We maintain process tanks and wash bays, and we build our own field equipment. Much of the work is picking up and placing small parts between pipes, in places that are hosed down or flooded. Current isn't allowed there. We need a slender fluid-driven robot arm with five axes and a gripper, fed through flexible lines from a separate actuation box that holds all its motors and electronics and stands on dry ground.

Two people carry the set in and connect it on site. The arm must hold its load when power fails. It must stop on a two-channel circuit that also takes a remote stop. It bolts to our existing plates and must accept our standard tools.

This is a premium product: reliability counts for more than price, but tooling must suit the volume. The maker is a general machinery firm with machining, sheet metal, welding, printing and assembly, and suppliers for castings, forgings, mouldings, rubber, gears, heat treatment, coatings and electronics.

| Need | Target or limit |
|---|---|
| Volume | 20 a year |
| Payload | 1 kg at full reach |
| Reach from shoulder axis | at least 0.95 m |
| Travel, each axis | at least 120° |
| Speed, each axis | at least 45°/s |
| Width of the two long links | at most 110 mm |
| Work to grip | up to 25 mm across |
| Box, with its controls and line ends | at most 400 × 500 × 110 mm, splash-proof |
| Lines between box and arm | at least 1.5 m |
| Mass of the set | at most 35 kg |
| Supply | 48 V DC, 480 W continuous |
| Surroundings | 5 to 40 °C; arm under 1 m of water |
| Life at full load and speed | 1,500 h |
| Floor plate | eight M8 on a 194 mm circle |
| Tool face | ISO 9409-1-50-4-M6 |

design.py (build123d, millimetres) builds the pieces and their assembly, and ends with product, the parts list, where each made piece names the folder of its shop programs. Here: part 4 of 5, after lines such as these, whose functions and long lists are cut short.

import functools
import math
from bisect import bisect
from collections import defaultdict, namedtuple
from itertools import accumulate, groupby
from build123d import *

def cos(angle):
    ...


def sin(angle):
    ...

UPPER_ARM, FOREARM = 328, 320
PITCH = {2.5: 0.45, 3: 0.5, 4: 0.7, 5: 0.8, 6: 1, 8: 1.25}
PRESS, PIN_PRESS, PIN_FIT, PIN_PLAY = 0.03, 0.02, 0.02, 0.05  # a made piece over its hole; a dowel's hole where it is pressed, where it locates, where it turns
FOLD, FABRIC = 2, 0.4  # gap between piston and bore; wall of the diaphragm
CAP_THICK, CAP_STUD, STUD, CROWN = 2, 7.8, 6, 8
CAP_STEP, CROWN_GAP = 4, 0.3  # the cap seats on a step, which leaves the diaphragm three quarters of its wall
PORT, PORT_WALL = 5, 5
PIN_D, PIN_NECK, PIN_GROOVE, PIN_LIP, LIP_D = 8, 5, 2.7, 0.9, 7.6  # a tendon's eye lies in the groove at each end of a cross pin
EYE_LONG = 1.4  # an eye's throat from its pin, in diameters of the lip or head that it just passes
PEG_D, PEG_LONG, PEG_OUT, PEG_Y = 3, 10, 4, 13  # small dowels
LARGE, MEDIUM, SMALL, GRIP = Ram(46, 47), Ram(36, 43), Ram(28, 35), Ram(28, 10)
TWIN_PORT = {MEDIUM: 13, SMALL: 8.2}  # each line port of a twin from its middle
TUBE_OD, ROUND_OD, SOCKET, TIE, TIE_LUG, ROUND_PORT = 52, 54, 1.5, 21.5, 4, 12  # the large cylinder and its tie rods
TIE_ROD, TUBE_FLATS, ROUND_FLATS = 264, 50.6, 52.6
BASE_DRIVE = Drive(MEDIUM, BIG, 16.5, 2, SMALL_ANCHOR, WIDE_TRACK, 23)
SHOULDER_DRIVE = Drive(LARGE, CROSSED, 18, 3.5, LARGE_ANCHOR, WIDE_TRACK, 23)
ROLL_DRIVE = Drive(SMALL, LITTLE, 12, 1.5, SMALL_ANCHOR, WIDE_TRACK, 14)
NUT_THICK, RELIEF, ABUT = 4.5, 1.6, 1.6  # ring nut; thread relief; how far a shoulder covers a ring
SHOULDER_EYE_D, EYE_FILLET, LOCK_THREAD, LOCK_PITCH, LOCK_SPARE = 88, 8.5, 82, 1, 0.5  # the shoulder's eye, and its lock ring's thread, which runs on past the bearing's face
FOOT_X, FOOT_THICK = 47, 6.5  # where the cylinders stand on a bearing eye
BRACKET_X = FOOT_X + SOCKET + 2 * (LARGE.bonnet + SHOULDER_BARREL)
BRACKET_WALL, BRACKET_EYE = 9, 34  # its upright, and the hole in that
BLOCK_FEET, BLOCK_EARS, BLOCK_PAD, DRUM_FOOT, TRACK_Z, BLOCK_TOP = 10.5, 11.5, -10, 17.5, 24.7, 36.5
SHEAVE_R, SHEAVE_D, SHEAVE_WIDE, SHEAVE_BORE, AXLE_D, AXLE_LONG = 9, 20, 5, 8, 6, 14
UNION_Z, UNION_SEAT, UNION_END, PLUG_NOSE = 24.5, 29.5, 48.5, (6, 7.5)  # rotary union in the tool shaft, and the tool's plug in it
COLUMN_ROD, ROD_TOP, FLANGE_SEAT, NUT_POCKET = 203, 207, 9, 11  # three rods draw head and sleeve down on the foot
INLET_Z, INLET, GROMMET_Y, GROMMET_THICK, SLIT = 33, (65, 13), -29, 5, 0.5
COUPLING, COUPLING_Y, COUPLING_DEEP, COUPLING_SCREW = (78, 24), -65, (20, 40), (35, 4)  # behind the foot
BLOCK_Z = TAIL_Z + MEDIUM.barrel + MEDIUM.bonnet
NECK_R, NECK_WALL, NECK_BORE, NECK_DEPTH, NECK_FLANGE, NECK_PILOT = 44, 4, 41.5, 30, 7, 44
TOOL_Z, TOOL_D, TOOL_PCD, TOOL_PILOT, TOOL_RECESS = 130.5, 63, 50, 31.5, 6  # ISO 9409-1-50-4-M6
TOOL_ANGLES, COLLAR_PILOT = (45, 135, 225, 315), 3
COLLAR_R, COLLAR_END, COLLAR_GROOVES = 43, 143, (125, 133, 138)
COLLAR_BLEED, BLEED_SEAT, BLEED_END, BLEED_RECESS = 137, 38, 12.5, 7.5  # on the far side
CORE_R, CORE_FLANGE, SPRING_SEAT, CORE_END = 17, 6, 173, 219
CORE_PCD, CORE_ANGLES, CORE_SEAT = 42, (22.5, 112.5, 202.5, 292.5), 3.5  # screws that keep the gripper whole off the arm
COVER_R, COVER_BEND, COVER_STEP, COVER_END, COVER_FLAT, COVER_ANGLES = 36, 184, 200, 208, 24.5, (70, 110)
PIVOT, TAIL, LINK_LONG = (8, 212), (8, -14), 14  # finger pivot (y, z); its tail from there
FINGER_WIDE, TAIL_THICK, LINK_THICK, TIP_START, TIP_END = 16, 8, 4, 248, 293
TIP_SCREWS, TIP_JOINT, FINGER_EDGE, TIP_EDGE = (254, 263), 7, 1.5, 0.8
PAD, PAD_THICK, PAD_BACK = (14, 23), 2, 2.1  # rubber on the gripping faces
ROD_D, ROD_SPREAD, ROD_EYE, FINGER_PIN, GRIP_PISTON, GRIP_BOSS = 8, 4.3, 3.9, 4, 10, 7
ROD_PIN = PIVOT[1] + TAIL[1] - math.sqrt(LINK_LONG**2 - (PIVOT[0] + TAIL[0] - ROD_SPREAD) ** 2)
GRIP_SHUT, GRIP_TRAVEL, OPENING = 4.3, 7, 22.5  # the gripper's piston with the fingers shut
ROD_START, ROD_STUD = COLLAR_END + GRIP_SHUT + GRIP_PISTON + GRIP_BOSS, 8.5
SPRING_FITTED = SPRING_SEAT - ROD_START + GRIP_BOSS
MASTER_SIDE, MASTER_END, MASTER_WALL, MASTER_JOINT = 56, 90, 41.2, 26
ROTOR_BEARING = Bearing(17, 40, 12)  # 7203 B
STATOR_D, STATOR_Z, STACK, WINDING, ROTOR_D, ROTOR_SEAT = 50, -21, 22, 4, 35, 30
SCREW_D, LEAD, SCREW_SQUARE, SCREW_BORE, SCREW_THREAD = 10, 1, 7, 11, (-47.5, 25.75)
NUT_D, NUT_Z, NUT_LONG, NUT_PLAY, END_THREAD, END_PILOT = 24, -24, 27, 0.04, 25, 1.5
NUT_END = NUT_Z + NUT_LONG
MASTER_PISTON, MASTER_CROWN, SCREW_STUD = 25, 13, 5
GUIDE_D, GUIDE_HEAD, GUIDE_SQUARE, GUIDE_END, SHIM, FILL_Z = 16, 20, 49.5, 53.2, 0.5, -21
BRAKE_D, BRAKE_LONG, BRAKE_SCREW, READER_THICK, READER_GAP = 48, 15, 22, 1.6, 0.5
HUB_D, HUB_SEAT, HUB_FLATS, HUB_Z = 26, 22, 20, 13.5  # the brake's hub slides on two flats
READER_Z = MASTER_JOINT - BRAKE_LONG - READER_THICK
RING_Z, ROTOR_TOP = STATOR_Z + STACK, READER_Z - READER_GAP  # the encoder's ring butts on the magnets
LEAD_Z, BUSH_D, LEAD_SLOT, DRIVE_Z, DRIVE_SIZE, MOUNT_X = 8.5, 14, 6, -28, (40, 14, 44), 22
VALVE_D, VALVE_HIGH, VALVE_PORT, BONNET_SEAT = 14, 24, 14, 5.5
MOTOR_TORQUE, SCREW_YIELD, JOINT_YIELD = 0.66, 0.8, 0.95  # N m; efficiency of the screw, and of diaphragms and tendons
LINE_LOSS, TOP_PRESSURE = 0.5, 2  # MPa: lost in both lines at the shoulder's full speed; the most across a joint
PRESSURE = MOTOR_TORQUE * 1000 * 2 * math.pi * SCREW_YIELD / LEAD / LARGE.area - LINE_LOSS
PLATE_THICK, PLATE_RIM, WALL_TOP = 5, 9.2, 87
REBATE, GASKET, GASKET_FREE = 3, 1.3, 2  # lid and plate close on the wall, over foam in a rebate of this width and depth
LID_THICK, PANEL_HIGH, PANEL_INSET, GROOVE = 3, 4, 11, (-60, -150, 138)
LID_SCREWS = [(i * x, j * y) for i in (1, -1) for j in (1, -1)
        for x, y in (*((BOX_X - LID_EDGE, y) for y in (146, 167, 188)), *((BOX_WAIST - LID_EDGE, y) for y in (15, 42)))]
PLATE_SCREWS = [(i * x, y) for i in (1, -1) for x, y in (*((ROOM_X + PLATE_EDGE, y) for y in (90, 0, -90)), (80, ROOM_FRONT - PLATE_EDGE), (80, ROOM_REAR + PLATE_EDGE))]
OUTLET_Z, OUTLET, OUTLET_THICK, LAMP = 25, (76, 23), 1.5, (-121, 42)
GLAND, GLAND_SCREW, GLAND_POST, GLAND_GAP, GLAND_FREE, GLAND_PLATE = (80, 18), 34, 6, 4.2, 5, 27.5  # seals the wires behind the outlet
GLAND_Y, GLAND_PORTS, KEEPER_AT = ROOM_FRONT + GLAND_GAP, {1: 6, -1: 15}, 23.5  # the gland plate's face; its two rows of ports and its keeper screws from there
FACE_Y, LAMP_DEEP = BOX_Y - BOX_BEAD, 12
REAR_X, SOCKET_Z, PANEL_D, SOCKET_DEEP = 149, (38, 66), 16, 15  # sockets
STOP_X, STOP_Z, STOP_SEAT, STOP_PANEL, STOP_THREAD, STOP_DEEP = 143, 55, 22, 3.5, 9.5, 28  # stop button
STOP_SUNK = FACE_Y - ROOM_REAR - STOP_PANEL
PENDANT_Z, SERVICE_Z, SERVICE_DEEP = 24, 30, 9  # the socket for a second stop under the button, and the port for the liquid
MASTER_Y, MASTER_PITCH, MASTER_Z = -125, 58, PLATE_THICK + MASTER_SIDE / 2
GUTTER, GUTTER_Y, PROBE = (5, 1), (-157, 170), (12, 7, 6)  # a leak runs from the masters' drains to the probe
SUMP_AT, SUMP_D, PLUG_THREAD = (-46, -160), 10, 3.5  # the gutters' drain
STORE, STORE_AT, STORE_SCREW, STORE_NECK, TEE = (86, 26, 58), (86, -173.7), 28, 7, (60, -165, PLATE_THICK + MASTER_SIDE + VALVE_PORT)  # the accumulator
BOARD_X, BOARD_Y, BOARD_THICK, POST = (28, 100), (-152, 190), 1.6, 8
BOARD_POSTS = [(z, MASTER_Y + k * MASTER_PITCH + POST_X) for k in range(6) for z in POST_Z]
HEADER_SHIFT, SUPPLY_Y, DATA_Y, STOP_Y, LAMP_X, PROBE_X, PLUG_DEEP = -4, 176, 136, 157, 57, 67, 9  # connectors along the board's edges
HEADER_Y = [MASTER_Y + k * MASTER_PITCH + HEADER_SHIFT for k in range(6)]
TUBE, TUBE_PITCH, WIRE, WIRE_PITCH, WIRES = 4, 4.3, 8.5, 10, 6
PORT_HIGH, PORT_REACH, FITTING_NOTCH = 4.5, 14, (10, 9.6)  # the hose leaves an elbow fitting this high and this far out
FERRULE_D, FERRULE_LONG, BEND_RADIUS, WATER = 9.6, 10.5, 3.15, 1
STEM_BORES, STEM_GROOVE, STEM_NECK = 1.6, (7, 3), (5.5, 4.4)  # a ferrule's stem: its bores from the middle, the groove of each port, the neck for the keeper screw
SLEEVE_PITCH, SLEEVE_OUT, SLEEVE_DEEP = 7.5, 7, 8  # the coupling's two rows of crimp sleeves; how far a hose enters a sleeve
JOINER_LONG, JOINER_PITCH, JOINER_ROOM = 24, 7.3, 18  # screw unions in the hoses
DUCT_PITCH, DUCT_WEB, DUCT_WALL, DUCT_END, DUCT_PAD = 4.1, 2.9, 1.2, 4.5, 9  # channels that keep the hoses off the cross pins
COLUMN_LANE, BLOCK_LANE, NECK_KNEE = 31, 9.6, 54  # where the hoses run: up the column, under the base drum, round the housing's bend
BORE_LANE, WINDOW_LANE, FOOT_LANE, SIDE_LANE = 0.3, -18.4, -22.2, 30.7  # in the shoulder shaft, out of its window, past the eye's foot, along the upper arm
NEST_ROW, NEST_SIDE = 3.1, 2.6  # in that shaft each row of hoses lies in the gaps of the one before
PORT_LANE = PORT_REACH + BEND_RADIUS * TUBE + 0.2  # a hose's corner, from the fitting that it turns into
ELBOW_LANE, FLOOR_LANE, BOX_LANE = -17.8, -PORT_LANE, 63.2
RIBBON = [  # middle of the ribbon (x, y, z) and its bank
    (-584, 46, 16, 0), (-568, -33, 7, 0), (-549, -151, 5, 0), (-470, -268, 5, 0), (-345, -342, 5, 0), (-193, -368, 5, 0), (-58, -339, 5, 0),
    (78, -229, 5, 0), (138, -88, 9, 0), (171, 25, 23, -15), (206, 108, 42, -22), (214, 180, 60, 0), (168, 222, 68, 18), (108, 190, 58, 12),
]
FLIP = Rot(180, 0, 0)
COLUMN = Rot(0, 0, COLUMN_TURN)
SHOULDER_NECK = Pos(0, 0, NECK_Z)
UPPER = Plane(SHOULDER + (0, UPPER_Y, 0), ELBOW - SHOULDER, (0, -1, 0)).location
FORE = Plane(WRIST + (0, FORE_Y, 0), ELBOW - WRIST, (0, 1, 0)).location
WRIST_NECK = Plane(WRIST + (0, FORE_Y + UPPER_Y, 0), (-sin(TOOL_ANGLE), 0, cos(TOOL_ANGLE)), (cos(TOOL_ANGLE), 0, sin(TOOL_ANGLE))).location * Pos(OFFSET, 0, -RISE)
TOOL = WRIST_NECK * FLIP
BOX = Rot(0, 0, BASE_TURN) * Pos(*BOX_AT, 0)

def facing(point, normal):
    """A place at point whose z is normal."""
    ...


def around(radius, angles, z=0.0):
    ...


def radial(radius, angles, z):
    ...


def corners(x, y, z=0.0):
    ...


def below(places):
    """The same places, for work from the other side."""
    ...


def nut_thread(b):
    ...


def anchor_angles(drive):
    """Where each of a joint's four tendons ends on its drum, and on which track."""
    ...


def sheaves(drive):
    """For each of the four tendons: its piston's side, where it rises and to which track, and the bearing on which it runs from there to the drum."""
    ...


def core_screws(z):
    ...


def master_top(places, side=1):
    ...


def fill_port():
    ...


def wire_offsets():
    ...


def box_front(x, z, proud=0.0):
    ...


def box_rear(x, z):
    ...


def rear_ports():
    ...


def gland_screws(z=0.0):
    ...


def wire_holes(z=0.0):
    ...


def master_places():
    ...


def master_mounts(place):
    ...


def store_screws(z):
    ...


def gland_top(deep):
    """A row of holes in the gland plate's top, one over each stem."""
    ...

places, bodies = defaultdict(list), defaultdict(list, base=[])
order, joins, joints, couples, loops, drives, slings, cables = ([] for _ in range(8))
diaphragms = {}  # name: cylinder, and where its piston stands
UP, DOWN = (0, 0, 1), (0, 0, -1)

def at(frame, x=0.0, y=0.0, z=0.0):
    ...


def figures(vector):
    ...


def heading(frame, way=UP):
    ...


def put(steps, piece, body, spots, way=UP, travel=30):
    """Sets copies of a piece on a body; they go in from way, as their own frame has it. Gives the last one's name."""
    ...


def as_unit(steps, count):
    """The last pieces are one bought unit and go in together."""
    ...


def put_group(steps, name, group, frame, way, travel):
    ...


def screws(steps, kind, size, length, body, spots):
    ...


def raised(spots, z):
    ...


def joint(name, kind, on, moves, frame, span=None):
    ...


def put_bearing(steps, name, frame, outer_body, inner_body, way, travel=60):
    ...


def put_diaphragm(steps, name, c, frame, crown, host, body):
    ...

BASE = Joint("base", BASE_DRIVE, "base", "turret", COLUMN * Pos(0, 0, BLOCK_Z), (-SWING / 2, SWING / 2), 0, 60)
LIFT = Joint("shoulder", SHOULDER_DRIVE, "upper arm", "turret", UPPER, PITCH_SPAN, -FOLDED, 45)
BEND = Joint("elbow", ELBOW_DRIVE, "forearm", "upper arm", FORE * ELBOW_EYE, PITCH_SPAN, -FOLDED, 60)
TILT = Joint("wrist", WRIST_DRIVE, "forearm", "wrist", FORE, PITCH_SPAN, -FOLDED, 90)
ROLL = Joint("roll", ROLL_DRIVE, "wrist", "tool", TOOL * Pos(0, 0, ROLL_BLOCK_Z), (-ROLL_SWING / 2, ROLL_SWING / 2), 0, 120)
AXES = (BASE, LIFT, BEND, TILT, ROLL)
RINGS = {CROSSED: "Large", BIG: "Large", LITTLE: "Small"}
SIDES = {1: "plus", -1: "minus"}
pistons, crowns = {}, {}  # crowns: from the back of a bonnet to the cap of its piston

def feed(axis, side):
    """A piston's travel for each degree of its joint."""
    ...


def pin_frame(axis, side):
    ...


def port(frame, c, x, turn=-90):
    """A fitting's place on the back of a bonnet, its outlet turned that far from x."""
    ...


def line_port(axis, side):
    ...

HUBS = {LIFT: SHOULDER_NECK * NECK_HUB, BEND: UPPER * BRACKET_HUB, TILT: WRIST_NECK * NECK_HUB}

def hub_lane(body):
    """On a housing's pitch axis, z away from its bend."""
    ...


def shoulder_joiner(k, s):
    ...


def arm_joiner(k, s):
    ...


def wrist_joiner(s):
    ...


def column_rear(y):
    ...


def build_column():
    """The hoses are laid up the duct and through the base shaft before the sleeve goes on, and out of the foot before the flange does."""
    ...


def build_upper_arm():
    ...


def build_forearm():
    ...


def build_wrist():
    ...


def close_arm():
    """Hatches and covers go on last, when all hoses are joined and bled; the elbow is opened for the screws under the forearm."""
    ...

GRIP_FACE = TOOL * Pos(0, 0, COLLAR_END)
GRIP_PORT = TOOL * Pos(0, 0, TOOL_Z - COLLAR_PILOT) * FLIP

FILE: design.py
def build_gripper():
    steps, hand, across = [], [], Plane((0, 0, 0), (0, 1, 0), (1, 0, 0)).location
    tail = Vector(PIVOT[0] + TAIL[0], PIVOT[1] + TAIL[1], 0)
    rod = put(hand, "Gripper rod", "gripper piston", [TOOL])
    pin, slant = f"Hardened dowel {FINGER_PIN}x{FINGER_WIDE}", math.degrees(math.atan2(tail.Y - ROD_PIN, tail.X - ROD_SPREAD))
    joint("grip", "slide", "tool", "gripper piston", GRIP_FACE, (-GRIP_TRAVEL, 0))
    frames = {"left": TOOL * across, "right": TOOL * Rot(0, 0, 180) * across}
    for name, frame in frames.items():
        finger, body, eye = [], name + " finger", frame * Pos(ROD_SPREAD, ROD_PIN, 0) * Rot(0, 0, slant)
        joins.append([put(hand, pin, "gripper piston", [eye * Pos(0, 0, -FINGER_WIDE / 2)]), rod, "press"])
        put(hand, "Finger link", name + " link", [eye * Pos(0, 0, TAIL_THICK / 2 + PIN_PLAY / 2)], UP, 15)
        blade = put(finger, "Finger", body, [frame])
        tip = put(finger, "Fingertip", body, [frame], (1, 0, 0), 20)
        pad = Plane((PAD_BACK, TIP_END - 1 - PAD[1] / 2, 0), (0, 0, 1), (-1, 0, 0)).location
        joins.append([put(finger, "Finger pad", body, [frame * pad], UP, 10), tip, "glue"])
        screws(finger, "Sunk screw", 3, 10, body, [frame * facing((1.5, s, 0), (-1, 0, 0)) for s in TIP_SCREWS])
        joins.append([put(finger, pin, body, [frame * Pos(tail.X, tail.Y, -FINGER_WIDE / 2)]), blade, "press"])
        put_group(hand, body, finger, frame, DOWN, 30)
        put(hand, "Finger link", name + " link", [eye * Pos(0, 0, -TAIL_THICK / 2 - PIN_PLAY / 2 - LINK_THICK)], DOWN, 15)
        joint(body, "hinge", "tool", body, frame * Pos(*PIVOT, 0) * FLIP, (0, OPENING))
        joint(name + " link", "hinge", "gripper piston", name + " link", eye, (0, 35))
        loops.append({"between": [name + " link", body], "at": figures(at(frame, *tail)), "axis": heading(frame)})
    core = put(steps, "Gripper core", "tool", [TOOL])
    put_group(steps, "fingers", hand, TOOL, UP, 80)
    for frame in frames.values():
        joins.append([put(steps, f"Hardened dowel {FINGER_PIN}x24", "tool", [frame * Pos(*PIVOT, -12)], UP, 35), core, "press"])
    put(steps, "Gripper spring", "tool", [TOOL * Pos(0, 0, SPRING_SEAT - SPRING_FITTED)], DOWN, 40)
    put(steps, "Gripper piston", "gripper piston", [GRIP_FACE * Pos(0, 0, GRIP_SHUT)], DOWN, 30)
    put_diaphragm(steps, "Gripper diaphragm", GRIP, GRIP_FACE, GRIP_SHUT, "tool", "gripper piston")
    collar = []
    holder = put(collar, "Collar", "tool", [TOOL])
    put(collar, "Tool plug", "tool", [GRIP_PORT], UP, 25)
    put(collar, "Bleed screw", "tool", [TOOL * p for p in radial(BLEED_SEAT, [90], COLLAR_BLEED)], UP, 15)
    joins.append([put(collar, "Dowel 6x24", "tool", [TOOL * Pos(TOOL_PCD / 2, 0, TOOL_Z - TOOL_RECESS)], DOWN), holder, "press"])
    joins.append([put(collar, f"Dowel {PEG_D}x{PEG_LONG}", "tool", [TOOL * Pos(-TOOL_PCD / 2, 0, COLLAR_END + PEG_OUT - PEG_LONG)]), holder, "press"])
    put_group(steps, "collar", collar, TOOL, DOWN, 30)
    screws(steps, "Cap screw", 3, 16, "tool", below([TOOL * p for p in core_screws(TOOL_Z + CORE_SEAT)]))
    put_group(order, "gripper", steps, TOOL, UP, 30)
    screws(order, "Cap screw", 6, 25, "tool", [TOOL * p for p in around(TOOL_PCD / 2, TOOL_ANGLES, COLLAR_END + CORE_FLANGE)])
    put(order, "Gripper cover", "tool", [TOOL], UP, 160)
    screws(order, "Button screw", 3, 6, "tool", [TOOL * p for p in radial(COVER_R, COVER_ANGLES, COLLAR_END + CORE_FLANGE / 2)])


def master_face(frame, side):
    """The cylinder at one end of a master; that of the plus side feeds the joint's plus piston."""
    return frame * Pos(0, 0, -side * MASTER_END) * (Pos() if side > 0 else FLIP)


def master_port(frame, side, x):
    return port(master_face(frame, side), LARGE, x, side * 90)


def drive_frame(frame):
    return frame * Plane((0, MASTER_SIDE / 2, DRIVE_Z), (1, 0, 0), (0, 1, 0)).location


def build_master(box, name, frame, c, crown, span, sides):
    """c, crown, span: the cylinder that it feeds, where its piston stands and how far that goes."""
    steps, spindle, end, ratio = [], [], [], -c.area / LARGE.area
    rotor, screw, shift = name + " rotor", name + " screw", ratio * crown
    housing = put(steps, "Motor housing", "base", [frame])
    outer_ring, _ = put_bearing(steps, "Rotor bearing", frame * Pos(0, 0, -MASTER_JOINT) * FLIP, "base", rotor, DOWN, 80)
    joins.append([outer_ring, housing, "press"])
    shaft = put(spindle, "Rotor shaft", rotor, [frame])
    kind = "Roller" if -1 in sides else "Gripper roller"
    nut = put(spindle, kind + " nut", rotor, [frame], UP, 150)
    roller_screw = put(spindle, kind + " screw", screw, [frame * Pos(0, 0, shift)], UP, 150)
    as_unit(spindle, 2)
    put(spindle, "Rotor end", rotor, [frame], UP, 110)
    put_group(steps, name + " spindle", spindle, frame, UP, 150)
    motor = [put(steps, "Stator", "base", [frame], UP, 140), put(steps, "Rotor", rotor, [frame], UP, 140)]
    as_unit(steps, 2)
    joins.extend([[motor[0], housing, "glue"], [motor[1], shaft, "glue"], [put(steps, "Encoder ring", rotor, [frame], UP, 110), shaft, "glue"]])
    barrel = put(end, "End barrel", "base", [frame])
    joins.append([put(end, "Screw guide", "base", [frame], UP, 60), barrel, "press"])
    put(end, "Bearing shim", "base", [frame * Pos(0, 0, MASTER_JOINT + ROTOR_BEARING.width)], DOWN, 20)
    put_bearing(end, "Rotor bearing", frame * Pos(0, 0, MASTER_JOINT), "base", rotor, DOWN, 20)
    put(end, "Brake", "base", [frame], DOWN, 20)
    put(end, "Brake hub", rotor, [frame], DOWN, 20)
    as_unit(end, 2)
    put(end, "Encoder reader", "base", [frame], DOWN, 20)
    screws(end, "Cap screw", 2.5, 25, "base", below([frame * p for p in around(BRAKE_SCREW, (0, 180), READER_Z)]))
    put_group(steps, name + " brake", end, frame, UP, 110)
    joins.append([put(steps, "Lead bush", "base", [frame * p for p in master_top([(0, LEAD_Z)])]), housing, "press"])  # threaded over the leads
    for side in sides:
        face = master_face(frame, side)
        put(steps, "Master piston", screw, [face * Pos(0, 0, side * shift)], DOWN, 60)
        crowns[name, side, "master"] = LARGE.bonnet + side * shift - CROWN_GAP - CAP_THICK
        put_diaphragm(steps, f"{name.capitalize()} master diaphragm {SIDES[side]}" if shift else "Master diaphragm", LARGE, face, side * shift, "base", screw)
        upright = face * Rot(0, 0, 90 - side * 90)
        put(steps, "Master bonnet", "base", [upright], DOWN, 40)
        screws(steps, "Cap screw", 4, 40 if side > 0 else 100, "base", below([face * p for p in corners(TIE, TIE, BONNET_SEAT - LARGE.bonnet)]))
        put(steps, "Charge valve", "base", [upright * p for p in fill_port()], UP, 15)
        put(steps, "Elbow fitting", "base", [master_port(frame, side, -ROUND_PORT)], UP, 15)
        put(steps, "Pressure sensor", "base", [master_port(frame, side, ROUND_PORT)], UP, 15)
    if -1 not in sides:
        screws(steps, "Cap screw", 4, 75, "base", [frame * p for p in corners(TIE, TIE, MASTER_END - SOCKET)])
    put(steps, "Servo drive", "base", [drive_frame(frame)])
    screws(steps, "Cap screw", 3, 6, "base", [drive_frame(frame) * Pos(side * MOUNT_X, 0, 2) for side in SIDES])
    put_group(box, name + " master", steps, BOX, UP, 90)
    screws(box, "Sealing screw", 4, 12, "base", master_mounts(frame))
    joint(screw, "slide", "base", screw, frame, [ratio * v for v in span])
    joint(rotor, "hinge", "base", rotor, frame)
    couples.append({"follows": screw, "drive": pistons.get((name, 1), name), "ratio": ratio, "cable": True})
    couples.append({"follows": rotor, "drive": screw, "ratio": -360 / LEAD, "between": [nut, roller_screw], "unit": True})
    return motor


MASTERS = dict(zip(("base", "shoulder", "elbow", "wrist", "roll", "grip"), (BOX * place for place in master_places())))
BOARD = BOX * Pos(0, 0, PLATE_THICK + MASTER_SIDE + POST)
MANIFOLD = BOX * box_front(0, OUTLET_Z, -FACE_Y - GLAND_Y)


def manifold_port(k, side):
    return MANIFOLD * gland_top(GLAND_PORTS[side])[k]


def charge_port(k, side, way):
    """The front or rear outlet of a master's charge valve."""
    return -side * (MASTER_END - FILL_Z), MASTER_Y + k * MASTER_PITCH + way * PORT_REACH, PLATE_THICK + MASTER_SIDE + VALVE_PORT


def build_box():
    steps, wall = [], []
    put(steps, "Base plate", "base", [BOX])
    put(steps, "Port plug", "base", [BOX * Pos(*SUMP_AT, PLATE_THICK - GUTTER[1])])
    for axis in AXES:
        c, rate = axis.drive.cylinder, feed(axis, 1)
        motor = build_master(steps, axis.name, MASTERS[axis.name], c, rate * axis.angle, [rate * a for a in axis.span], SIDES)
        torque = JOINT_YIELD * c.area * axis.drive.drum / 1000
        drives.append({"joint": axis.name, "by": motor, "rated": round(PRESSURE * torque, 1),
                "peak": round(TOP_PRESSURE * torque, 1), "speed": axis.speed, "brake": True})
        for side in SIDES:
            couples.append({"follows": pistons[axis.name, side], "drive": axis.name, "ratio": feed(axis, side), "cable": True})
    motor = build_master(steps, "grip", MASTERS["grip"], GRIP, GRIP_SHUT, (-GRIP_TRAVEL, 0), (1,))
    drives.append({"joint": "grip", "by": motor, "rated": round(JOINT_YIELD * PRESSURE * GRIP.area),
            "peak": round(JOINT_YIELD * TOP_PRESSURE * GRIP.area), "speed": 12, "brake": True})
    plug = put(steps, "Line plug", "base", [BOX * facing(charge_port(len(AXES), 1, 1), (0, 1, 0))], UP, 12)
    joins.append([plug, f"Charge valve-{len(places['Charge valve'])}", "crimp"])
    put(steps, "Accumulator", "base", [BOX * Pos(*STORE_AT, PLATE_THICK)])
    screws(steps, "Sealing screw", 4, 12, "base", below([BOX * p for p in store_screws(0)]))
    joins.append([put(steps, "Leak probe", "base", [BOX * Pos(PROBE_X, GUTTER_Y[0], PLATE_THICK)]), "Base plate-1", "glue"])
    posts = [BOARD * Pos(*p, 0) for p in BOARD_POSTS]
    put(steps, "Standoff", "base", raised(posts, -POST))
    put(steps, "Splash guard", "base", [BOARD * Pos(0, 0, -POST)])
    put(steps, "Control board", "base", [BOARD])
    screws(steps, "Cap screw", 3, 6, "base", raised(posts, BOARD_THICK))
    put(wall, "Box wall", "base", [BOX])
    outlet, manifold = BOX * box_front(0, OUTLET_Z), []
    put(wall, "Wire gland", "base", [MANIFOLD * Pos(0, 0, (GLAND_GAP - GLAND_FREE) / 2)], DOWN)
    put(manifold, "Gland plate", "base", [MANIFOLD])  # its fittings are screwed in on the bench, with their hoses crimped on
    *ports, spare = [manifold_port(k, side) for side in SIDES for k in range(WIRES)]
    put(manifold, "Straight fitting", "base", ports)
    put(manifold, "Port plug", "base", [spare])
    put_group(wall, "manifold", manifold, outlet, DOWN, 30)
    put(wall, "Outlet plate", "base", [outlet])
    screws(wall, "Black screw", 3, 20, "base", [outlet * p for p in gland_screws(OUTLET_THICK)])
    put(wall, "Wire ferrule", "base", [outlet * p for p in wire_holes()], UP, 55)
    put(wall, "Cap screw 4x6", "base", [MANIFOLD * p for p in gland_top(KEEPER_AT)], UP, 70)
    put(wall, "Lamp", "base", [BOX * box_front(*LAMP)])
    for name, place in rear_ports().items():
        put(wall, name, "base", [BOX * place])
    for name, way in (("Stop button", UP), ("Stop button nut", DOWN), ("Stop button contacts", DOWN)):
        put(wall, name, "base", [BOX * box_rear(STOP_X, STOP_Z) * Pos(0, 0, -STOP_SUNK)], way, 20)
    put(steps, "Base gasket", "base", [BOX * Pos(0, 0, PLATE_THICK - (GASKET_FREE - GASKET) / 2)], UP, 90)
    put_group(steps, "box wall", wall, BOX, UP, 100)
    screws(steps, "Sunk screw", 3, 10, "base", below([BOX * Pos(*p, 0) for p in PLATE_SCREWS]))
    put(steps, "Lid gasket", "base", [BOX * Pos(0, 0, WALL_TOP - (GASKET_FREE + GASKET) / 2)])
    put(steps, "Box lid", "base", [BOX * Pos(0, 0, WALL_TOP)])
    screws(steps, "Sunk screw", 3, 8, "base", [BOX * Pos(*p, WALL_TOP + LID_THICK) for p in LID_SCREWS])
    put_group(order, "box", steps, BOX, UP, 30)


for build in (build_column, build_upper_arm, build_forearm, build_wrist, build_gripper, close_arm, build_box):
    build()


# ---------------------------------------------------------------- tendons, hoses and cables

# A tendon is one endless skein of HMPE yarn (SK99), wound on two pins and served like a bowstring: an eye at each end, and no splice
# It is stretched and heat-set, and bought in pairs to length within 0.2; the liquid takes up what is left, so that nothing is set by hand
# Those of 3.5, 3, 2.5, 2 and 1.5 break at 16.6, 12.2, 8.5, 5.4 and 3.1 kN, and have an EA of 825, 606, 420, 270 and 151 kN; no sheave or drum is under nine diameters
# In box and arm the lines are limp aramid-braided hoses, 4 x 2.7, 50 bar at 60 C, that swell by less than 0.03% a bar
# Each link has its own lengths, laid on the bench; unions join them behind the two hatches and under the upper arm's dark cover
# They are untwisted at mid-range, so that a joint's twist spreads over a link's length; the gripper's ends at a rotary union
# A wire is one solid hose of 50 bar with two bores of 3; a self-sealing coupling behind the foot parts the ribbon from the arm
# The liquid is water with 35% glycol and an inhibitor for aluminium
# In work each circuit is sealed, and stands at 13 bar with no load: at full load one side has 24 bar and the other 2, so that no tendon goes slack
# As the liquid warms or cools, each joint's drive pulses its charge valves to bring the mean of its two pressures back to the accumulator's, which takes up the change in volume
# The charge valves relieve into the accumulator at 32 bar; the drives' current limits hold the pressure under 26, and a sensor that sees 32 calls for homing
# Homing: each master creeps on until its two sensors see the cross pin meet the end of its slot; that count is the joint's zero, and the gripper's is where its fingers meet
# Recharging: with the joint pressed on that stop, its valves are opened one at a time, the master is moved to its own zero count, and they are shut again at 13 bar
# Filling: a circuit is flushed at 2 bar from the service port through its open valve to the cylinder's bleed screw; a vacuum would turn the diaphragms' folds over; nothing is opened inside the box
TENDON, HOSE, JOINED = "light grey plastic", "black plastic", None


def lay(d, finish, through):
    cables.append({"d": d, "finish": finish, "through": [[body, figures(point), figures(way.normalized())] for body, point, way in through]})
    return through


def bent(d, *legs):
    """A line through corners, each rounded to BEND_RADIUS diameters. legs: (body, frame, corner, corner, ...)."""
    path = [(body, at(frame, *corner)) for body, frame, *points in legs for corner in points]
    through = [(*path[0], path[1][1] - path[0][1])]
    for (_, a), (body, b), (_, c) in zip(path, path[1:], path[2:]):
        u, v = (b - a).normalized(), (c - b).normalized()
        half = math.radians(u.get_angle(v)) / 2
        reach = BEND_RADIUS * d * math.tan(half)
        if reach < 0.5:
            through.append((body, b, u + v))
        else:
            middle = b + (v - u).normalized() * (BEND_RADIUS * d * (1 / math.cos(half) - 1))
            through += [(body, b - u * reach, u), *[(body, middle, u + v)] * (half > 0.4), (body, b + v * reach, v)]
    ahead = [point for before, point in zip(through, through[1:]) if (point[1] - before[1]).dot(point[2].normalized()) > 0.1]
    return [through[0], *ahead, (*path[-1], path[-1][1] - path[-2][1])]


def lay_bent(d, finish, *legs):
    return lay(d, finish, bent(d, *legs))


def on_drum(axis, meets, anchor, z, radius, back):
    """A tendon's place and way, that far before its anchor; meets: the angle at which it runs on."""
    sense, wrapped = math.copysign(1, anchor - meets), math.radians(abs(anchor - meets)) * radius
    a = anchor - sense * math.degrees(min(back, wrapped) / radius)
    way = Vector(heading(axis.frame, (-sense * sin(a), sense * cos(a), 0)))
    return at(axis.frame, radius * cos(a), radius * sin(a), z) - way * max(back - wrapped, 0), way


def eye_loop(drive, pin, long):
    """An eye round a pin of that diameter: its points and ways, as (towards its throat, across)."""
    r, throat = (pin + drive.leg) / 2, drive.leg / 2
    start = math.degrees(math.atan2(throat, long) + math.acos(r / math.hypot(long, throat)))
    turn = [((r * cos(a), r * sin(a)), (-sin(a), cos(a))) for a in (start, (start + 180) / 2, 180, (540 - start) / 2, 360 - start)]
    return [((long, throat), turn[0][1]), *turn, ((long, -throat), turn[-1][1])]


def lay_tendon(axis, side, y, over, meets, anchor, z):
    """From its eye at y on a piston's cross pin, over those points, onto the drum and to its eye on the anchor."""
    drive, piston, pin, across = axis.drive, pistons[axis.name, side], at(pin_frame(axis, side), y=y), Vector(heading(axis.frame))
    long, legs = EYE_LONG * drive.anchor.head, drive.root + drive.leg / 2
    wrapped = math.radians(abs(anchor - meets)) * drive.drum - long
    count = max(math.ceil(wrapped / (0.8 * drive.drum)), 0)
    turns = [(axis.host, *on_drum(axis, meets, anchor, z, drive.drum, long + wrapped * k / count)) for k in range(count, 0, -1)]
    way = [*over, *turns, (axis.output, *on_drum(axis, meets, anchor, z, drive.drum, long))]
    ahead = (way[0][1] - pin).normalized()
    aside = ahead.cross(Vector(heading(pin_frame(axis, side), (0, 1, 0))))
    lay(drive.tendon, TENDON, [(piston, pin + ahead * EYE_LONG * LIP_D, ahead), *way])
    lay(drive.leg, TENDON, [(piston, pin + ahead * u + aside * v, ahead * du + aside * dv) for (u, v), (du, dv) in eye_loop(drive, PIN_NECK, EYE_LONG * LIP_D)])
    eye = [(on_drum(axis, meets, anchor, z + v, legs, u), du, dv) for (u, v), (du, dv) in eye_loop(drive, drive.anchor.d, long)]
    lay(drive.leg, TENDON, [(axis.output, point, across * dv - along * du) for (point, along), du, dv in eye])

def lay_pitch_tendons(axis):
    for anchor, z in anchor_angles(axis.drive):
        side = 1 if anchor > 0 else -1
        x, y, _ = (axis.frame.inverse() * pin_frame(axis, side)).position
        meets = math.degrees(math.atan2(y, x) + side * math.acos(axis.drive.drum / math.hypot(x, y)))
        lay_tendon(axis, side, math.copysign(axis.drive.track, z), [], meets, anchor + axis.angle, z)


def lay_roll_tendons(axis):
    drive, frame = axis.drive, axis.frame
    for (side, rise, run), (anchor, z) in zip(sheaves(drive), anchor_angles(drive)):
        up, along = Vector(heading(frame)), Vector(heading(frame, run))
        meets = math.degrees(math.atan2(run.Y, run.X)) + side * 90
        foot = at(frame, rise.X, rise.Y, z - SHEAVE_R)
        over = [(axis.host, foot + (along * (1 - cos(a)) + up * sin(a)) * SHEAVE_R, up * cos(a) + along * sin(a)) for a in (0, 45, 90)]
        lay_tendon(axis, -side, rise.Y, over, meets, meets - side * ((side * (meets - anchor)) % 360), z)


def outlet(body, place):
    return body, place, (PORT_REACH, 0, PORT_HIGH)


def joined(body, place):
    """One hose ends in the union at that place, and the next one starts."""
    seat = JOINER_LONG / 2 - SLEEVE_DEEP
    return [(body, place, (0, 0, -JOINER_ROOM), (0, 0, -seat)), JOINED, (body, place, (0, 0, seat), (0, 0, JOINER_ROOM))]


def in_shoulder(k, s):
    """A hose's corner in the shoulder shaft, between bore and window."""
    return BORE_LANE - k * NEST_ROW, s * (2 - k % 2) * NEST_SIDE, WINDOW_LANE + k * NEST_ROW


def to_shoulder(wire, bore, k, s):
    """From a port of the coupling, up the column and through the housing into the shoulder shaft; k and s place it in the bundle."""
    p, x = TUBE_PITCH, (1.5 - k) * TUBE_PITCH
    u, v, level = in_shoulder(k, s)
    return [
        ("base", COLUMN, *from_wire(wire, bore, x, INLET_Z - 2 - s * p), (x, COLUMN_LANE + s * p, INLET_Z - 2 - s * p),
                (x, COLUMN_LANE + s * p, BLOCK_Z + BLOCK_LANE + s * p), (x, s * p - 2.3, BLOCK_Z + BLOCK_LANE + s * p)),
        ("turret", SHOULDER_NECK, (-x, -s * p, NECK_KNEE - x / 2)),
        *joined("turret", shoulder_joiner(k, s)),
        ("turret", hub_lane("turret"), (-u, 8 - v, -v)),
        ("upper arm", UPPER, (u, v, level)),
    ]


def from_wire(wire, bore, x, z):
    """From its sleeve on the coupling, through the grommet; in the foot the hoses lie loosely over one another"""
    across, sleeve, high = -wire_offsets()[wire], INLET_Z + bore * SLEEVE_PITCH / 2, INLET_Z + bore * TUBE_PITCH / 2
    mouth = COUPLING_Y + SLEEVE_OUT
    return [(across, mouth - SLEEVE_DEEP, sleeve), (across, mouth + 2, sleeve), (across, GROMMET_Y - 12, high), (across, GROMMET_Y + 8, high), (x, 2, z)]


def along_upper_arm(k, s):
    """Past the bearing eye's foot, then beside the shoulder cylinders."""
    (_, near, high), level, side = in_shoulder(k, s), FOOT_LANE + k * TUBE_PITCH, s * (SIDE_LANE - (3 - k) * 0.5)
    return "upper arm", UPPER, (24 + k % 2 * NEST_SIDE, near + s * 4, high), (34, side, level), (54, side, level), (82, side, (k - 3) * TUBE_PITCH)


def to_elbow(k, s, row, column, layer):
    """Through a union and the elbow shaft; row and column place it there, layer in its window."""
    (x, y, z), u, v = (UPPER.inverse() * arm_joiner(k, s)).position, 2 - row * TUBE_PITCH, column * TUBE_PITCH
    *_, (_, side, level) = along_upper_arm(k, s)
    return [("upper arm", UPPER, (x - 44, side, level)), *joined("upper arm", arm_joiner(k, s)),
            ("upper arm", UPPER, (UPPER_ARM - 24, y, z), (UPPER_ARM - u, v, z)), ("forearm", BEND.frame, (u, v, ELBOW_LANE + layer * TUBE_PITCH))]


def to_elbow_port(side):
    """From the top of the elbow shaft's window, down and round into the fitting."""
    y = side * TWIN_PORT[MEDIUM]
    return "forearm", BEND.frame, (15, side * 9.5, ELBOW_LANE + 1.9 * TUBE_PITCH), (22, y, FLOOR_LANE), (FOOT_X - PORT_HIGH, y, FLOOR_LANE)


def along_forearm(near, high, lane):
    """Out of the elbow's window at y = near and that height, between the elbow's own hoses, and into its lane of the duct."""
    return "forearm", BEND.frame, (22, near, high), (38, lane * DUCT_PITCH, FLOOR_LANE)


def to_barrel(s):
    """Through the wrist shaft and its housing, and into the duct of the roll cylinders."""
    v = s * DUCT_PITCH
    return [
        ("forearm", FORE, (36, -v, FLOOR_LANE), (22, -v, -15), (-2, -v, -15)),
        ("wrist", hub_lane("wrist"), (2, 6 + v, v)),
        *joined("wrist", wrist_joiner(s)),
        ("wrist", WRIST_NECK, (v, -13, NECK_KNEE + 6 + v / 2)),
        ("wrist", TOOL, (v, 17, -NECK_DEPTH - 4), (s * TWIN_PORT[SMALL], PORT_LANE, -6)),
    ]


def arm_tubes():
    """The way from the foot to each cylinder of the five axes."""
    for side in SIDES:
        x, y = -side * TWIN_PORT[MEDIUM], COLUMN_LANE - 2.5
        yield BASE, side, [("base", COLUMN, *from_wire(0, side, x, INLET_Z - 2), (x, y, INLET_Z - 2), (x, y, BLOCK_Z + PORT_HIGH))]
    yield LIFT, 1, to_shoulder(1, 1, 0, 0)
    yield LIFT, -1, [*to_shoulder(1, -1, 3, -1), along_upper_arm(3, -1), ("upper arm", line_port(LIFT, -1), (SIDE_LANE + 1, 0, PORT_HIGH))]
    for side, k in ((1, 3), (-1, 2)):
        yield BEND, side, [*to_shoulder(2, side, k, side), along_upper_arm(k, side), *to_elbow(k, side, 2, side, 1.9), to_elbow_port(side)]
    for side, s, k in ((1, -1, 1), (-1, 1, 2)):
        yield TILT, side, [*to_shoulder(3, side, k, s), along_upper_arm(k, s), *to_elbow(k, s, 1, s, 1),
                along_forearm(s * 6, -12, 2 * s), ("forearm", line_port(TILT, side), (PORT_LANE, 0, PORT_HIGH))]
    for s in SIDES:
        yield ROLL, -s, [*to_shoulder(4, s, 0, s), along_upper_arm(0, s), *to_elbow(0, s, 0, s, 0),
                along_forearm(s * TUBE_PITCH, ELBOW_LANE, s), *to_barrel(s), ("wrist", line_port(ROLL, -s), (PORT_LANE, 0, PORT_HIGH))]


def box_tube(k, side):
    """From the end of a master straight up, forward, and down into its fitting on the gland plate."""
    level, riser = BOX_LANE + (k if side > 0 else WIRES - 1 - k) * TUBE_PITCH, -side * (MASTER_END + LARGE.bonnet + PORT_HIGH)
    y, front, x, lane = MASTER_Y + k * MASTER_PITCH - ROUND_PORT, GLAND_Y + GLAND_PORTS[side], wire_offsets()[k], riser + side * TUBE_PITCH
    forward = [(riser, y - 16, level), (lane, y - 36, level), (lane, front, level)] if k else [(riser, front, level)]
    return "base", BOX, (riser, y, level), *forward, (x, front, level), (x, front, OUTLET_Z + GLAND[1] / 2 + PORT_REACH)


def ribbon(offset):
    first, last = at(BOX * box_front(0, OUTLET_Z, FERRULE_LONG)), at(column_rear(COUPLING_Y), z=COUPLING_DEEP[0])
    middle = [(first, 0), *[(Vector(x, y, z), bank) for x, y, z, bank in RIBBON], (at(column_rear(COUPLING_Y), z=sum(COUPLING_DEEP)), 0), (last, 0)]
    ways = [Vector(heading(BOX, (0, -1, 0))), *[((c - b).normalized() + (b - a).normalized()).normalized()
            for (a, _), (b, _), (c, _) in zip(middle, middle[1:-2], middle[2:])], *[Vector(heading(COLUMN, (0, 1, 0)))] * 2]
    lefts = [Vector(UP).cross(way).normalized() for way in ways]
    inside = "base", at(BOX * box_front(0, OUTLET_Z, 1)) + lefts[0] * offset, ways[0]
    return [inside] + [("base", point + (left * cos(bank) - way.cross(left) * sin(bank)) * offset, way) for (point, bank), way, left in zip(middle, ways, lefts)]


def lay_circuit(name, side, wire, in_arm, last):
    k, start = list(MASTERS).index(name), master_port(MASTERS[name], side, -ROUND_PORT)
    in_box = lay_bent(TUBE, HOSE, outlet("base", start), box_tube(k, side))
    first = bent(WATER, (name + " screw", start, (0, 0, -crowns[name, side, "master"])), ("base", start, (0, 0, PORT_HIGH), (PORT_REACH, 0, PORT_HIGH)))
    bore, deep = -side * STEM_BORES, GLAND[1] / 2
    stem = bent(WATER, ("base", manifold_port(k, side), (0, 0, 0), (0, 0, WIRE / 2 - deep), (bore, 0, -deep), (bore, -GLAND_PORTS[side] - FACE_Y - GLAND_Y, -deep)))
    hoses = [point for joint, legs in groupby(in_arm, lambda leg: leg is JOINED) if not joint for point in lay_bent(TUBE, HOSE, *legs)]
    lay(WATER, "clear", [*first[:-1], *in_box, *stem, *wire[1:-1], *hoses, *last[1:]])


def lay_fluid_lines():
    wires = {name: lay(WIRE, "#1c1e22 plastic", ribbon(offset)) for name, offset in zip(MASTERS, wire_offsets())}
    for axis, side, way in arm_tubes():
        end = line_port(axis, side)
        mouth = [(0, 0, PORT_REACH)] if axis is LIFT and side > 0 else [(PORT_REACH, 0, PORT_HIGH), (0, 0, PORT_HIGH)]
        last = bent(WATER, (axis.host, end, *mouth), (pistons[axis.name, side], end, (0, 0, -crowns[axis.name, side, "joint"])))
        lay_circuit(axis.name, side, wires[axis.name], [*way, (axis.host, end, mouth[0])], last)
    under = UNION_Z - 15
    way = [*to_shoulder(5, 1, 1, 1), along_upper_arm(1, 1), *to_elbow(1, 1, 0, 0, 0), along_forearm(0, ELBOW_LANE, 0), *to_barrel(0),
            ("wrist", ROLL.frame, (0, PORT_LANE, under), (0, 0, under), (0, 0, UNION_Z))]
    lay_circuit("grip", 1, wires["grip"], way, bent(WATER, ("wrist", ROLL.frame, (0, 0, UNION_Z)),
            ("gripper piston", GRIP_FACE, (0, 0, GRIP_SHUT - CROWN_GAP - CAP_THICK))))
    for side in SIDES:  # the charge lines, from the accumulator along each row of valves
        start = charge_port(0, side, -1)
        lay_bent(TUBE, HOSE, ("base", BOX, (TEE[0] - side * PORT_REACH, *TEE[1:]), (start[0], *TEE[1:]), start))
        for k in range(len(AXES) - (side < 0)):
            lay_bent(TUBE, HOSE, ("base", BOX, charge_port(k, side, 1), charge_port(k + 1, side, -1)))
    x, y, z = last = charge_port(len(AXES) - 1, -1, 1)
    lay_bent(TUBE, HOSE, ("base", BOX, last, (x, y + 20, z), (x, y + 20, SERVICE_Z), (x, FACE_Y - SERVICE_DEEP - PORT_REACH, SERVICE_Z)))


def lay_electrics():
    top, plug = PLATE_THICK + MASTER_SIDE, PLATE_THICK + MASTER_SIDE + POST + BOARD_THICK + 3
    face, sensor = DRIVE_Z + DRIVE_SIZE[2] / 2, MASTER_END + LARGE.bonnet + PORT_HIGH
    for k, (name, frame) in enumerate(MASTERS.items()):
        y, roof = MASTER_Y + k * MASTER_PITCH, MASTER_SIDE / 2
        for d, finish, x, z, high in ((3, "orange plastic", 0, STATOR_Z + STACK + WINDING - 0.5, 8),
                (2, "grey plastic", 3, READER_Z + READER_THICK / 2, 6), (2, "black plastic", -3, READER_Z + READER_THICK + 1, 6)):  # motor, encoder, brake
            lay_bent(d, finish, ("base", frame, (x / 2, BRAKE_D / 2 - 0.3, z), (x, roof + high, z), (x, roof + high, face)))
        lay_bent(4, "purple plastic", ("base", BOX, (face, HEADER_Y[k], top + 10),
                (8, HEADER_Y[k], top + 10), (20, HEADER_Y[k], plug), (BOARD_X[0] + PLUG_DEEP, HEADER_Y[k], plug)))
        for side in SIDES if name != "grip" else (1,):
            valve, end, low = -side * (MASTER_END - FILL_Z), DRIVE_Z - side * DRIVE_SIZE[2] / 2, top + 2.2
            lay_bent(2, "grey plastic", outlet("base", master_port(frame, side, ROUND_PORT)), ("base", BOX, (-side * sensor, y + ROUND_PORT, low), (end, y + ROUND_PORT, low)))
            lay_bent(2, "blue plastic", ("base", BOX, (valve + side * 4.8, y + 4.8, low + 1), (valve + side * 8, y + 8, low + 1), (end, y + 8, low + 1)))
    inner, lamp, high, header = FACE_Y - SOCKET_DEEP, LAMP_DEEP - FACE_Y, WALL_TOP - 6, BOARD_X[0] + PLUG_DEEP
    contacts, x = FACE_Y - STOP_SUNK - STOP_DEEP, STOP_X + 2.5
    lay_bent(2.5, "yellow plastic", ("base", BOX, (x, contacts, STOP_Z), (x, STOP_Y + 2.5, STOP_Z), (x, STOP_Y + 2.5, PENDANT_Z), (x, inner, PENDANT_Z)))
    for way, colour in ((1, "red"), (-1, "black")):
        y, x = SUPPLY_Y - 2.5 * way, 2.5 * way - REAR_X
        lay_bent(3, colour + " plastic", ("base", BOX, (x, inner, SOCKET_Z[0]), (x, y - 2.5, SOCKET_Z[0]),
                (x + 12, y - 2.5, 62), (-120, y, high), (0, y, high), (16, y, plug), (header, y, plug)))
        y, x, (back, z) = STOP_Y - 2.5 * way, STOP_X - 2.5, (inner, PENDANT_Z) if way > 0 else (contacts, STOP_Z)
        lay_bent(2.5, "yellow plastic", ("base", BOX, (x, back, z), (x, y, z),
                (x, y, plug + 8), (BOARD_X[1] + 12, y, plug + 8), (BOARD_X[1] + 2, y, plug), (BOARD_X[1] - PLUG_DEEP, y, plug)))
        x, y, z = LAMP_X + 1.25 * way, BOARD_Y[0] - 4.5, LAMP[1] - 1.25 * way
        lay_bent(1.4, colour + " plastic", ("base", BOX, (LAMP[0], lamp, z), (LAMP[0], lamp + 8, z),
                (-80, lamp + 8, z), (-60, y, z), (x, y, z), (x, y, plug), (x, BOARD_Y[0] + PLUG_DEEP, plug)))
    lay_bent(2.5, "white plastic", ("base", BOX, (PROBE_X, GUTTER_Y[0], PLATE_THICK + PROBE[2]), (PROBE_X, GUTTER_Y[0], plug), (PROBE_X, BOARD_Y[0] + PLUG_DEEP, plug)))
    lay_bent(4, "green plastic", ("base", BOX, (-REAR_X, inner, SOCKET_Z[1]), (-REAR_X, DATA_Y + 5, SOCKET_Z[1]),
            (20 - REAR_X, DATA_Y + 5, high - 1), (-40, DATA_Y + 5, high - 1), (-10, DATA_Y, high - 1), (16, DATA_Y, plug), (header, DATA_Y, plug)))


for axis in AXES:
    (lay_roll_tendons if axis in (BASE, ROLL) else lay_pitch_tendons)(axis)
lay_fluid_lines()
lay_electrics()


# ---------------------------------------------------------------- the product

ALLOY, STRONG, CAST, STAINLESS, BRONZE, RUBBER = "aluminium 6061-T6", "aluminium 7075-T6", "aluminium A356", "stainless steel 316", "phosphor bronze", "rubber EPDM"
BLACK, DARK, GREY, PRINTED = "#14171c anodised aluminium", "#20252d paint", "#8d97a3 paint", "white plastic"
BARE, NATURAL, HARD, SLICK, STEEL = "aluminium", "anodised aluminium", "hard anodised aluminium", "dark grey ptfe-coated aluminium", "stainless steel"
RACE, RUSTLESS = "hardened stainless steel 440C", {"material": "stainless steel A4", "finish": STEEL}
MADE = {
    "Base flange": (ALLOY, BLACK),
    "Column foot": (ALLOY, BLACK),
    "Column plug": (ALLOY, NATURAL),
    "Wire grommet": (RUBBER, "black rubber"),
    "Column sleeve": (ALLOY, GREY),
    "Column head": (ALLOY, BLACK),
    "Column duct": ("PA12", PRINTED),
    "Base shaft": (STRONG, NATURAL),
    "Base sheave block": (ALLOY, NATURAL),
    "Bent housing": (CAST, DARK),
    "Hub hatch": ("PA12", DARK),
    "Shoulder shaft": (STRONG, NATURAL),
    "Shoulder eye": (STRONG, NATURAL),
    "Shoulder lock ring": (STRONG, NATURAL),
    "Shoulder barrel": (ALLOY, HARD),
    "Round bonnet": (ALLOY, HARD),
    "Offset bonnet": (ALLOY, HARD),
    "Elbow bracket": (ALLOY, NATURAL),
    "Upper arm grey cover": ("PA12", GREY),
    "Upper arm grey tray": ("PA12", GREY),
    "Upper arm dark cover": ("PA12", DARK),
    "Upper arm dark tray": ("PA12", DARK),
    "Elbow shaft": (STRONG, NATURAL),
    "Elbow eye": (STRONG, NATURAL),
    "Forearm spacer": (ALLOY, NATURAL),
    "Forearm duct": ("PA12", PRINTED),
    "Wrist eye": (STRONG, NATURAL),
    "Forearm grey cover": ("PA12", GREY),
    "Forearm grey tray": ("PA12", GREY),
    "Forearm dark cover": ("PA12", DARK),
    "Forearm dark tray": ("PA12", DARK),
    "Wrist shaft": (STRONG, NATURAL),
    "Wrist adapter": (ALLOY, NATURAL),
    "Wrist barrel": (ALLOY, BLACK),
    "Barrel head": (ALLOY, NATURAL),
    "Barrel duct": ("PA12", PRINTED),
    "Roll sheave block": (ALLOY, NATURAL),
    "Sheave": (ALLOY, HARD),
    "Tool shaft": (STRONG, NATURAL),
    "Large ring nut": (STRONG, NATURAL),
    "Small ring nut": (STRONG, NATURAL),
    "Large clamp ring": ("aluminium 5052-H32", NATURAL),
    "Small clamp ring": ("aluminium 5052-H32", NATURAL),
    "Medium barrel": (ALLOY, HARD),
    "Medium bonnet": (ALLOY, HARD),
    "Small barrel": (ALLOY, HARD),
    "Small bonnet": (ALLOY, HARD),
    "Large piston": (ALLOY, SLICK),
    "Medium piston": (ALLOY, SLICK),
    "Small piston": (ALLOY, SLICK),
    "Large piston cap": (STAINLESS, STEEL),
    "Medium piston cap": (STAINLESS, STEEL),
    "Small piston cap": (STAINLESS, STEEL),
    "Long cross pin": ("stainless steel 420", STEEL),
    "Short cross pin": ("stainless steel 420", STEEL),
    "Large anchor pin": ("stainless steel 420", STEEL),
    "Small anchor pin": ("stainless steel 420", STEEL),
    "Collar": (ALLOY, BLACK),
    "Gripper core": (ALLOY, GREY),
    "Gripper cover": ("PA12", GREY),
    "Gripper piston": (ALLOY, NATURAL),
    "Gripper rod": (STAINLESS, STEEL),
    "Gripper spring": ("stainless steel 304", STEEL),
    "Finger link": (STAINLESS, STEEL),
    "Finger": (STRONG, "dark grey anodised aluminium"),
    "Fingertip": (ALLOY, BLACK),
    "Finger pad": ("rubber NBR", "black rubber"),
    "Motor housing": (ALLOY, BARE),
    "End barrel": (ALLOY, BARE),
    "Screw guide": (BRONZE, "bronze"),
    "Master bonnet": (ALLOY, HARD),
    "Rotor shaft": ("stainless steel 303", STEEL),
    "Rotor end": ("stainless steel 303", STEEL),
    "Master piston": (ALLOY, BARE),
    "Base plate": (ALLOY, BLACK),
    "Base gasket": ("foam", "black foam"),
    "Box wall": (CAST, GREY),
    "Outlet plate": ("aluminium 5052-H32", BLACK),
    "Wire gland": (RUBBER, "black rubber"),
    "Gland plate": (ALLOY, HARD),
    "Splash guard": ("PA12", PRINTED),
    "Lid gasket": ("foam", "black foam"),
    "Box lid": (ALLOY, BLACK),
    "Control board": ("FR4", "green"),
}


def thread(male, d, pitch, start, end):
    return {"male": male, "d": d, "pitch": pitch, "from": [0, 0, start], "to": [0, 0, end]}


def unit(name, material, finish, grams, *threads):
    return {"bought": name, "material": material, "finish": finish, "grams": grams, **({"threads": list(threads)} if threads else {})}


def bearing(piece, name, grams):
    return {f"{piece} bearing {part}": unit(name, RACE, finish, round(share * grams, 1))
            for part, finish, share in (("outer ring", "ground steel", 0.47), ("balls", "brass", 0.12), ("inner ring", "ground steel", 0.41))}


def nut_threads(drive, start):
    return [thread(True, nut_thread(drive.bearing), 1, start, start + NUT_THICK)]


PLANNED_THREADS = {
    **{f"{size} piston cap": [thread(True, STUD, 1, CROWN_GAP + 1.5, CROWN_GAP + CAP_STUD)] for size in ("Large", "Medium", "Small")},
    **{f"{size} piston": [thread(False, STUD, 1, 0, CROWN)] for size in ("Large", "Medium", "Small")},
    **{f"{RINGS[b]} ring nut": [thread(False, nut_thread(b), 1, 0, NUT_THICK)] for b in RINGS},
    **{f"{axis.name.capitalize()} shaft": nut_threads(axis.drive, axis.drive.over) for axis in HUBS},
    "Shoulder eye": [thread(False, LOCK_THREAD, LOCK_PITCH, SHOULDER_DRIVE.over - LOCK_SPARE, SHOULDER_DRIVE.over + NUT_THICK)],
    "Shoulder lock ring": [thread(True, LOCK_THREAD, LOCK_PITCH, 0, NUT_THICK)],
    "Base shaft": nut_threads(BASE_DRIVE, BLOCK_TOP - NUT_THICK),
    "Tool shaft": nut_threads(ROLL_DRIVE, BLOCK_TOP - NUT_THICK),
    "Rotor shaft": [thread(False, END_THREAD, 1, NUT_END + END_PILOT - 0.5, ROTOR_TOP)],
    "Rotor end": [thread(True, END_THREAD, 1, NUT_END + END_PILOT, ROTOR_TOP)],
    "Master piston": [thread(False, STUD, 1, 0, MASTER_CROWN)],
    "Gripper piston": [thread(False, STUD, 1, 0, GRIP_PISTON + GRIP_BOSS)],
    "Gripper rod": [thread(True, STUD, 1, ROD_START - ROD_STUD, ROD_START - 1.5)],
    "Elbow bracket": [{**thread(False, 4, PITCH[4], 0, 0), "from": [BRACKET_X - SOCKET, y, z], "to": [BRACKET_X - SOCKET + BRACKET_WALL, y, z]}
            for y in (TIE, -TIE) for z in (TIE, -TIE)],
}
STANDARDS = {"Cap screw": "ISO4762 M", "Sunk screw": "ISO10642 M", "Button screw": "ISO7380 M", "Tapping screw": "TAPPING ", "Dowel": "ISO2338 "}
PORT_THREAD, PANEL_THREAD = thread(True, PORT, 0.8, 0, -PORT_HIGH), thread(True, PANEL_D, 1.5, 0, -SOCKET_DEEP)
STUD_THREADS = [thread(True, STUD, 1, way * (MASTER_END - MASTER_CROWN), way * (MASTER_END - MASTER_CROWN + SCREW_STUD)) for way in (-1, 1)]
MOTOR = f"frameless torque motor {STATOR_D} x {STACK}, bore {ROTOR_SEAT}, 48 V, {MOTOR_TORQUE} N m, 3 A"
ROLLER_SCREW = f"planetary roller screw {SCREW_D} x {LEAD} with plain nut {NUT_D} x {NUT_LONG}, 16 kN dynamic, "
CROSSED_ROLLERS = "crossed roller bearing 50 x 80 x 13, split inner ring, sealed, 20.9 kN static, 16.7 kN dynamic"
BRAKE = f"spring-applied brake 0.5 N m, 24 V 5 W, sliding hub for a shaft of {HUB_SEAT} with two flats"
UNION = f"miniature rotary union for {TUBE} mm hose, with a self-sealing socket, 50 bar"
STOP = "sealed emergency stop button 16 mm, 30 mm head, twist release, 2 NC, IP67"
BOUGHT = {
    **{name: {"bought": STANDARDS[kind] + size, **RUSTLESS} for name in places for kind, _, size in [name.rpartition(" ")] if kind in STANDARDS},
    **{name: unit(f"rolling diaphragm {c.bore} x {c.bore - 2 * FOLD} with bead, EPDM on polyester, 35 bar ({name.lower()})",
            RUBBER, "black rubber", round(c.bore**2 / 500, 1)) for name, (c, _) in diaphragms.items()},
    "Shoulder bearing outer ring": unit(CROSSED_ROLLERS, RACE, "ground steel", 156.8),
    "Shoulder bearing inner ring": unit(CROSSED_ROLLERS, RACE, "ground steel", 113.2),
    **bearing("Large", "thin section bearing 50 x 66 x 8, four-point, sealed, 5 kN", 62),
    **bearing("Small", "thin section bearing 35 x 47 x 7, four-point, sealed, 3.2 kN", 30),
    **bearing("Rotor", "angular contact bearing 7203 B, 17 x 40 x 12, sealed, 11 kN", 65),
    "Tie rod": {"bought": f"ROD M4x{TIE_ROD}", **RUSTLESS},
    "Column rod": {"bought": f"ROD M4x{COLUMN_ROD}", **RUSTLESS},
    "Tie nut": {"bought": "ISO4032 M4", **RUSTLESS},
    "Sunk screw 3x5": {"bought": "ISO10642 M3x5", **RUSTLESS, "finish": "blackened steel"},
    "Black screw 3x20": {"bought": "ISO7380 M3x20", **RUSTLESS, "finish": "blackened steel"},
    "Sealing screw 4x12": unit("countersunk sealing screw M4 x 12 with an O-ring under its ISO 10642 head",
            RUSTLESS["material"], STEEL, 1.3, thread(True, 4, PITCH[4], -2.5, -12)),
    **{f"Hardened dowel {d}x{length}": unit(f"hardened dowel pin {d} m6 x {length}, stainless C1, ISO 8734", RACE, "ground steel", round(d * d * length / 160, 1))
            for d, length in ((FINGER_PIN, FINGER_WIDE), (FINGER_PIN, 24), (AXLE_D, AXLE_LONG))},
    "Sheave bush": unit(f"PTFE-lined plain bush {AXLE_D} x {SHEAVE_BORE} x {SHEAVE_WIDE}, bronze-backed, ISO 3547", BRONZE, "bronze", 0.8),
    "Lead bush": unit("flanged cable bush 12 x 14 x 4, flange 20, plastic", "PA6", "dark grey plastic", 0.4),
    "Bearing shim": unit(f"laminated shim for a {ROTOR_BEARING.outer} bore, peeled to fit in steps of 0.025", STEEL, STEEL, 0.6),
    "Port plug": unit("plug M5 with seal, 50 bar", STEEL, STEEL, 1.2, thread(True, PORT, 0.8, 0, -PLUG_THREAD)),
    "Service port": unit("self-sealing test coupling M16 x 1.5 with seal and crimp sleeve for 4 mm hose, 50 bar", STEEL, STEEL, 26, thread(True, PANEL_D, 1.5, 0, -SERVICE_DEEP)),
    "Charge valve": unit("solenoid seat valve M5 with seal, normally shut both ways, 24 V 2 W, 50 bar, relief at 32 bar into its 4 mm charge line", STEEL, STEEL, 27, PORT_THREAD),
    "Line plug": unit("blanking plug for a 4 mm hose port, 50 bar", STEEL, STEEL, 1.4),
    "Accumulator": unit("diaphragm accumulator 75 ml, nitrogen precharge 10 bar, held at 13 bar, 50 bar, with tee", "aluminium", NATURAL, 210,
            *({**thread(False, 4, PITCH[4], 0, 0), "from": [x, 0, 0], "to": [x, 0, 9]} for x in (STORE_SCREW, -STORE_SCREW))),
    "Leak probe": unit("two-electrode leak probe with lead", "PA6", "white plastic", 1),
    "Elbow fitting": unit("banjo elbow M5 with seals and crimp sleeve for 4 mm hose, 50 bar", STEEL, STEEL, 5.5, PORT_THREAD),
    "Straight fitting": unit("straight fitting M5 with seal and crimp sleeve for 4 mm hose, 50 bar", STEEL, STEEL, 3, PORT_THREAD),
    "Hose union": unit("screw union with seal and two crimp sleeves for 4 mm hose, 50 bar", STEEL, STEEL, 3.8),
    "Union body": unit(UNION, STEEL, STEEL, 19),
    "Union stem": unit(UNION, STEEL, STEEL, 1.6),
    "Tool plug": unit("self-sealing coupling plug M5 with seal, 50 bar", STEEL, STEEL, 2.6, PORT_THREAD),
    "Coupling socket": unit("self-sealing multi-coupling, 12 ports, 50 bar, fixed half with twelve crimp sleeves for 4 mm hoses", "aluminium", BLACK, 105,
            *({**thread(False, 4, PITCH[4], 0, 0), "from": [x, 0, COUPLING_DEEP[0]], "to": [x, 0, COUPLING_DEEP[0] - 12]} for x in (COUPLING_SCREW[0], -COUPLING_SCREW[0]))),
    "Coupling plug": unit("self-sealing multi-coupling, 12 ports, 50 bar, free half for twin-bore hoses", "aluminium", BLACK, 190),
    "Bleed screw": unit("bleed screw M5 with seal, 50 bar", STEEL, STEEL, 1.6, PORT_THREAD),
    "Pressure sensor": unit("pressure sensor M5 with seal, 40 bar, 5 V", STEEL, STEEL, 4, PORT_THREAD),
    "Stator": unit(MOTOR, "laminated silicon steel and copper", "copper", 168),
    "Rotor": unit(MOTOR, "steel ring with neodymium magnets", "nickel", 43),
    "Roller screw": unit(ROLLER_SCREW + "two studs", RACE, "ground steel", 78, *STUD_THREADS),
    "Roller nut": unit(ROLLER_SCREW + "two studs", RACE, "ground steel", 70),
    "Gripper roller screw": unit(ROLLER_SCREW + "one stud", RACE, "ground steel", 77, STUD_THREADS[0]),
    "Gripper roller nut": unit(ROLLER_SCREW + "one stud", RACE, "ground steel", 70),
    "Brake": unit(BRAKE, "steel and copper", "zinc steel", 115),
    "Brake hub": unit(BRAKE, "steel", "blackened steel", 15),
    "Encoder ring": unit(f"magnetic encoder ring {ROTOR_D} on a sleeve, bore {ROTOR_SEAT}", "steel with a magnetic layer", "blackened steel", 15),
    "Encoder reader": unit("absolute multi-turn encoder reader, 18 bit, 5 V", "FR4", "green", 5),
    "Servo drive": unit("servo drive 48 V, 5 A, 12 A peak, CAN, with 24 V outputs for a brake and two valves, and two analogue inputs", "aluminium", "blue anodised aluminium", 45),
    "Wire ferrule": unit(f"crimped plug-in end for a twin-bore hose of {WIRE}, with three EPDM O-rings and a locking neck, 50 bar", STAINLESS, "blackened steel", 15),
    "Lamp": unit("sealed screw-in LED lamp M5, red, 2 V 10 mA", "PC", "#ff5a40 plastic", 0.5, thread(True, PORT, 0.8, 0, -LAMP_DEEP)),
    "Supply socket": unit("sealed power socket M12 L, 4 pins, screw-in, 63 V, 16 A", "brass, nickel plated", "nickel", 22, PANEL_THREAD),
    "Data socket": unit("sealed CAN socket M12 A, 4 pins, screw-in, 60 V, 4 A", "brass, nickel plated", "nickel", 22, PANEL_THREAD),
    "Stop socket": unit("sealed socket M12 B, 4 pins, screw-in, 60 V, 4 A, for a two-channel stop pendant or guard switch", "brass, nickel plated", "nickel", 22, PANEL_THREAD),
    "Stop button": unit(STOP, "PA6", "red plastic", 11, thread(True, PANEL_D, 1, -0.5, -STOP_THREAD)),
    "Stop button nut": unit(STOP, "PA6", "grey plastic", 1.5, thread(False, PANEL_D, 1, -STOP_PANEL, -STOP_PANEL - 4)),
    "Stop button contacts": unit(STOP, "PA6", "grey plastic", 5),
    "Standoff": unit("brass standoff M3 x 8 with stud", "brass", "brass", 1.8, thread(True, 3, 0.5, 0, -6), thread(False, 3, 0.5, POST, POST - 6)),
}
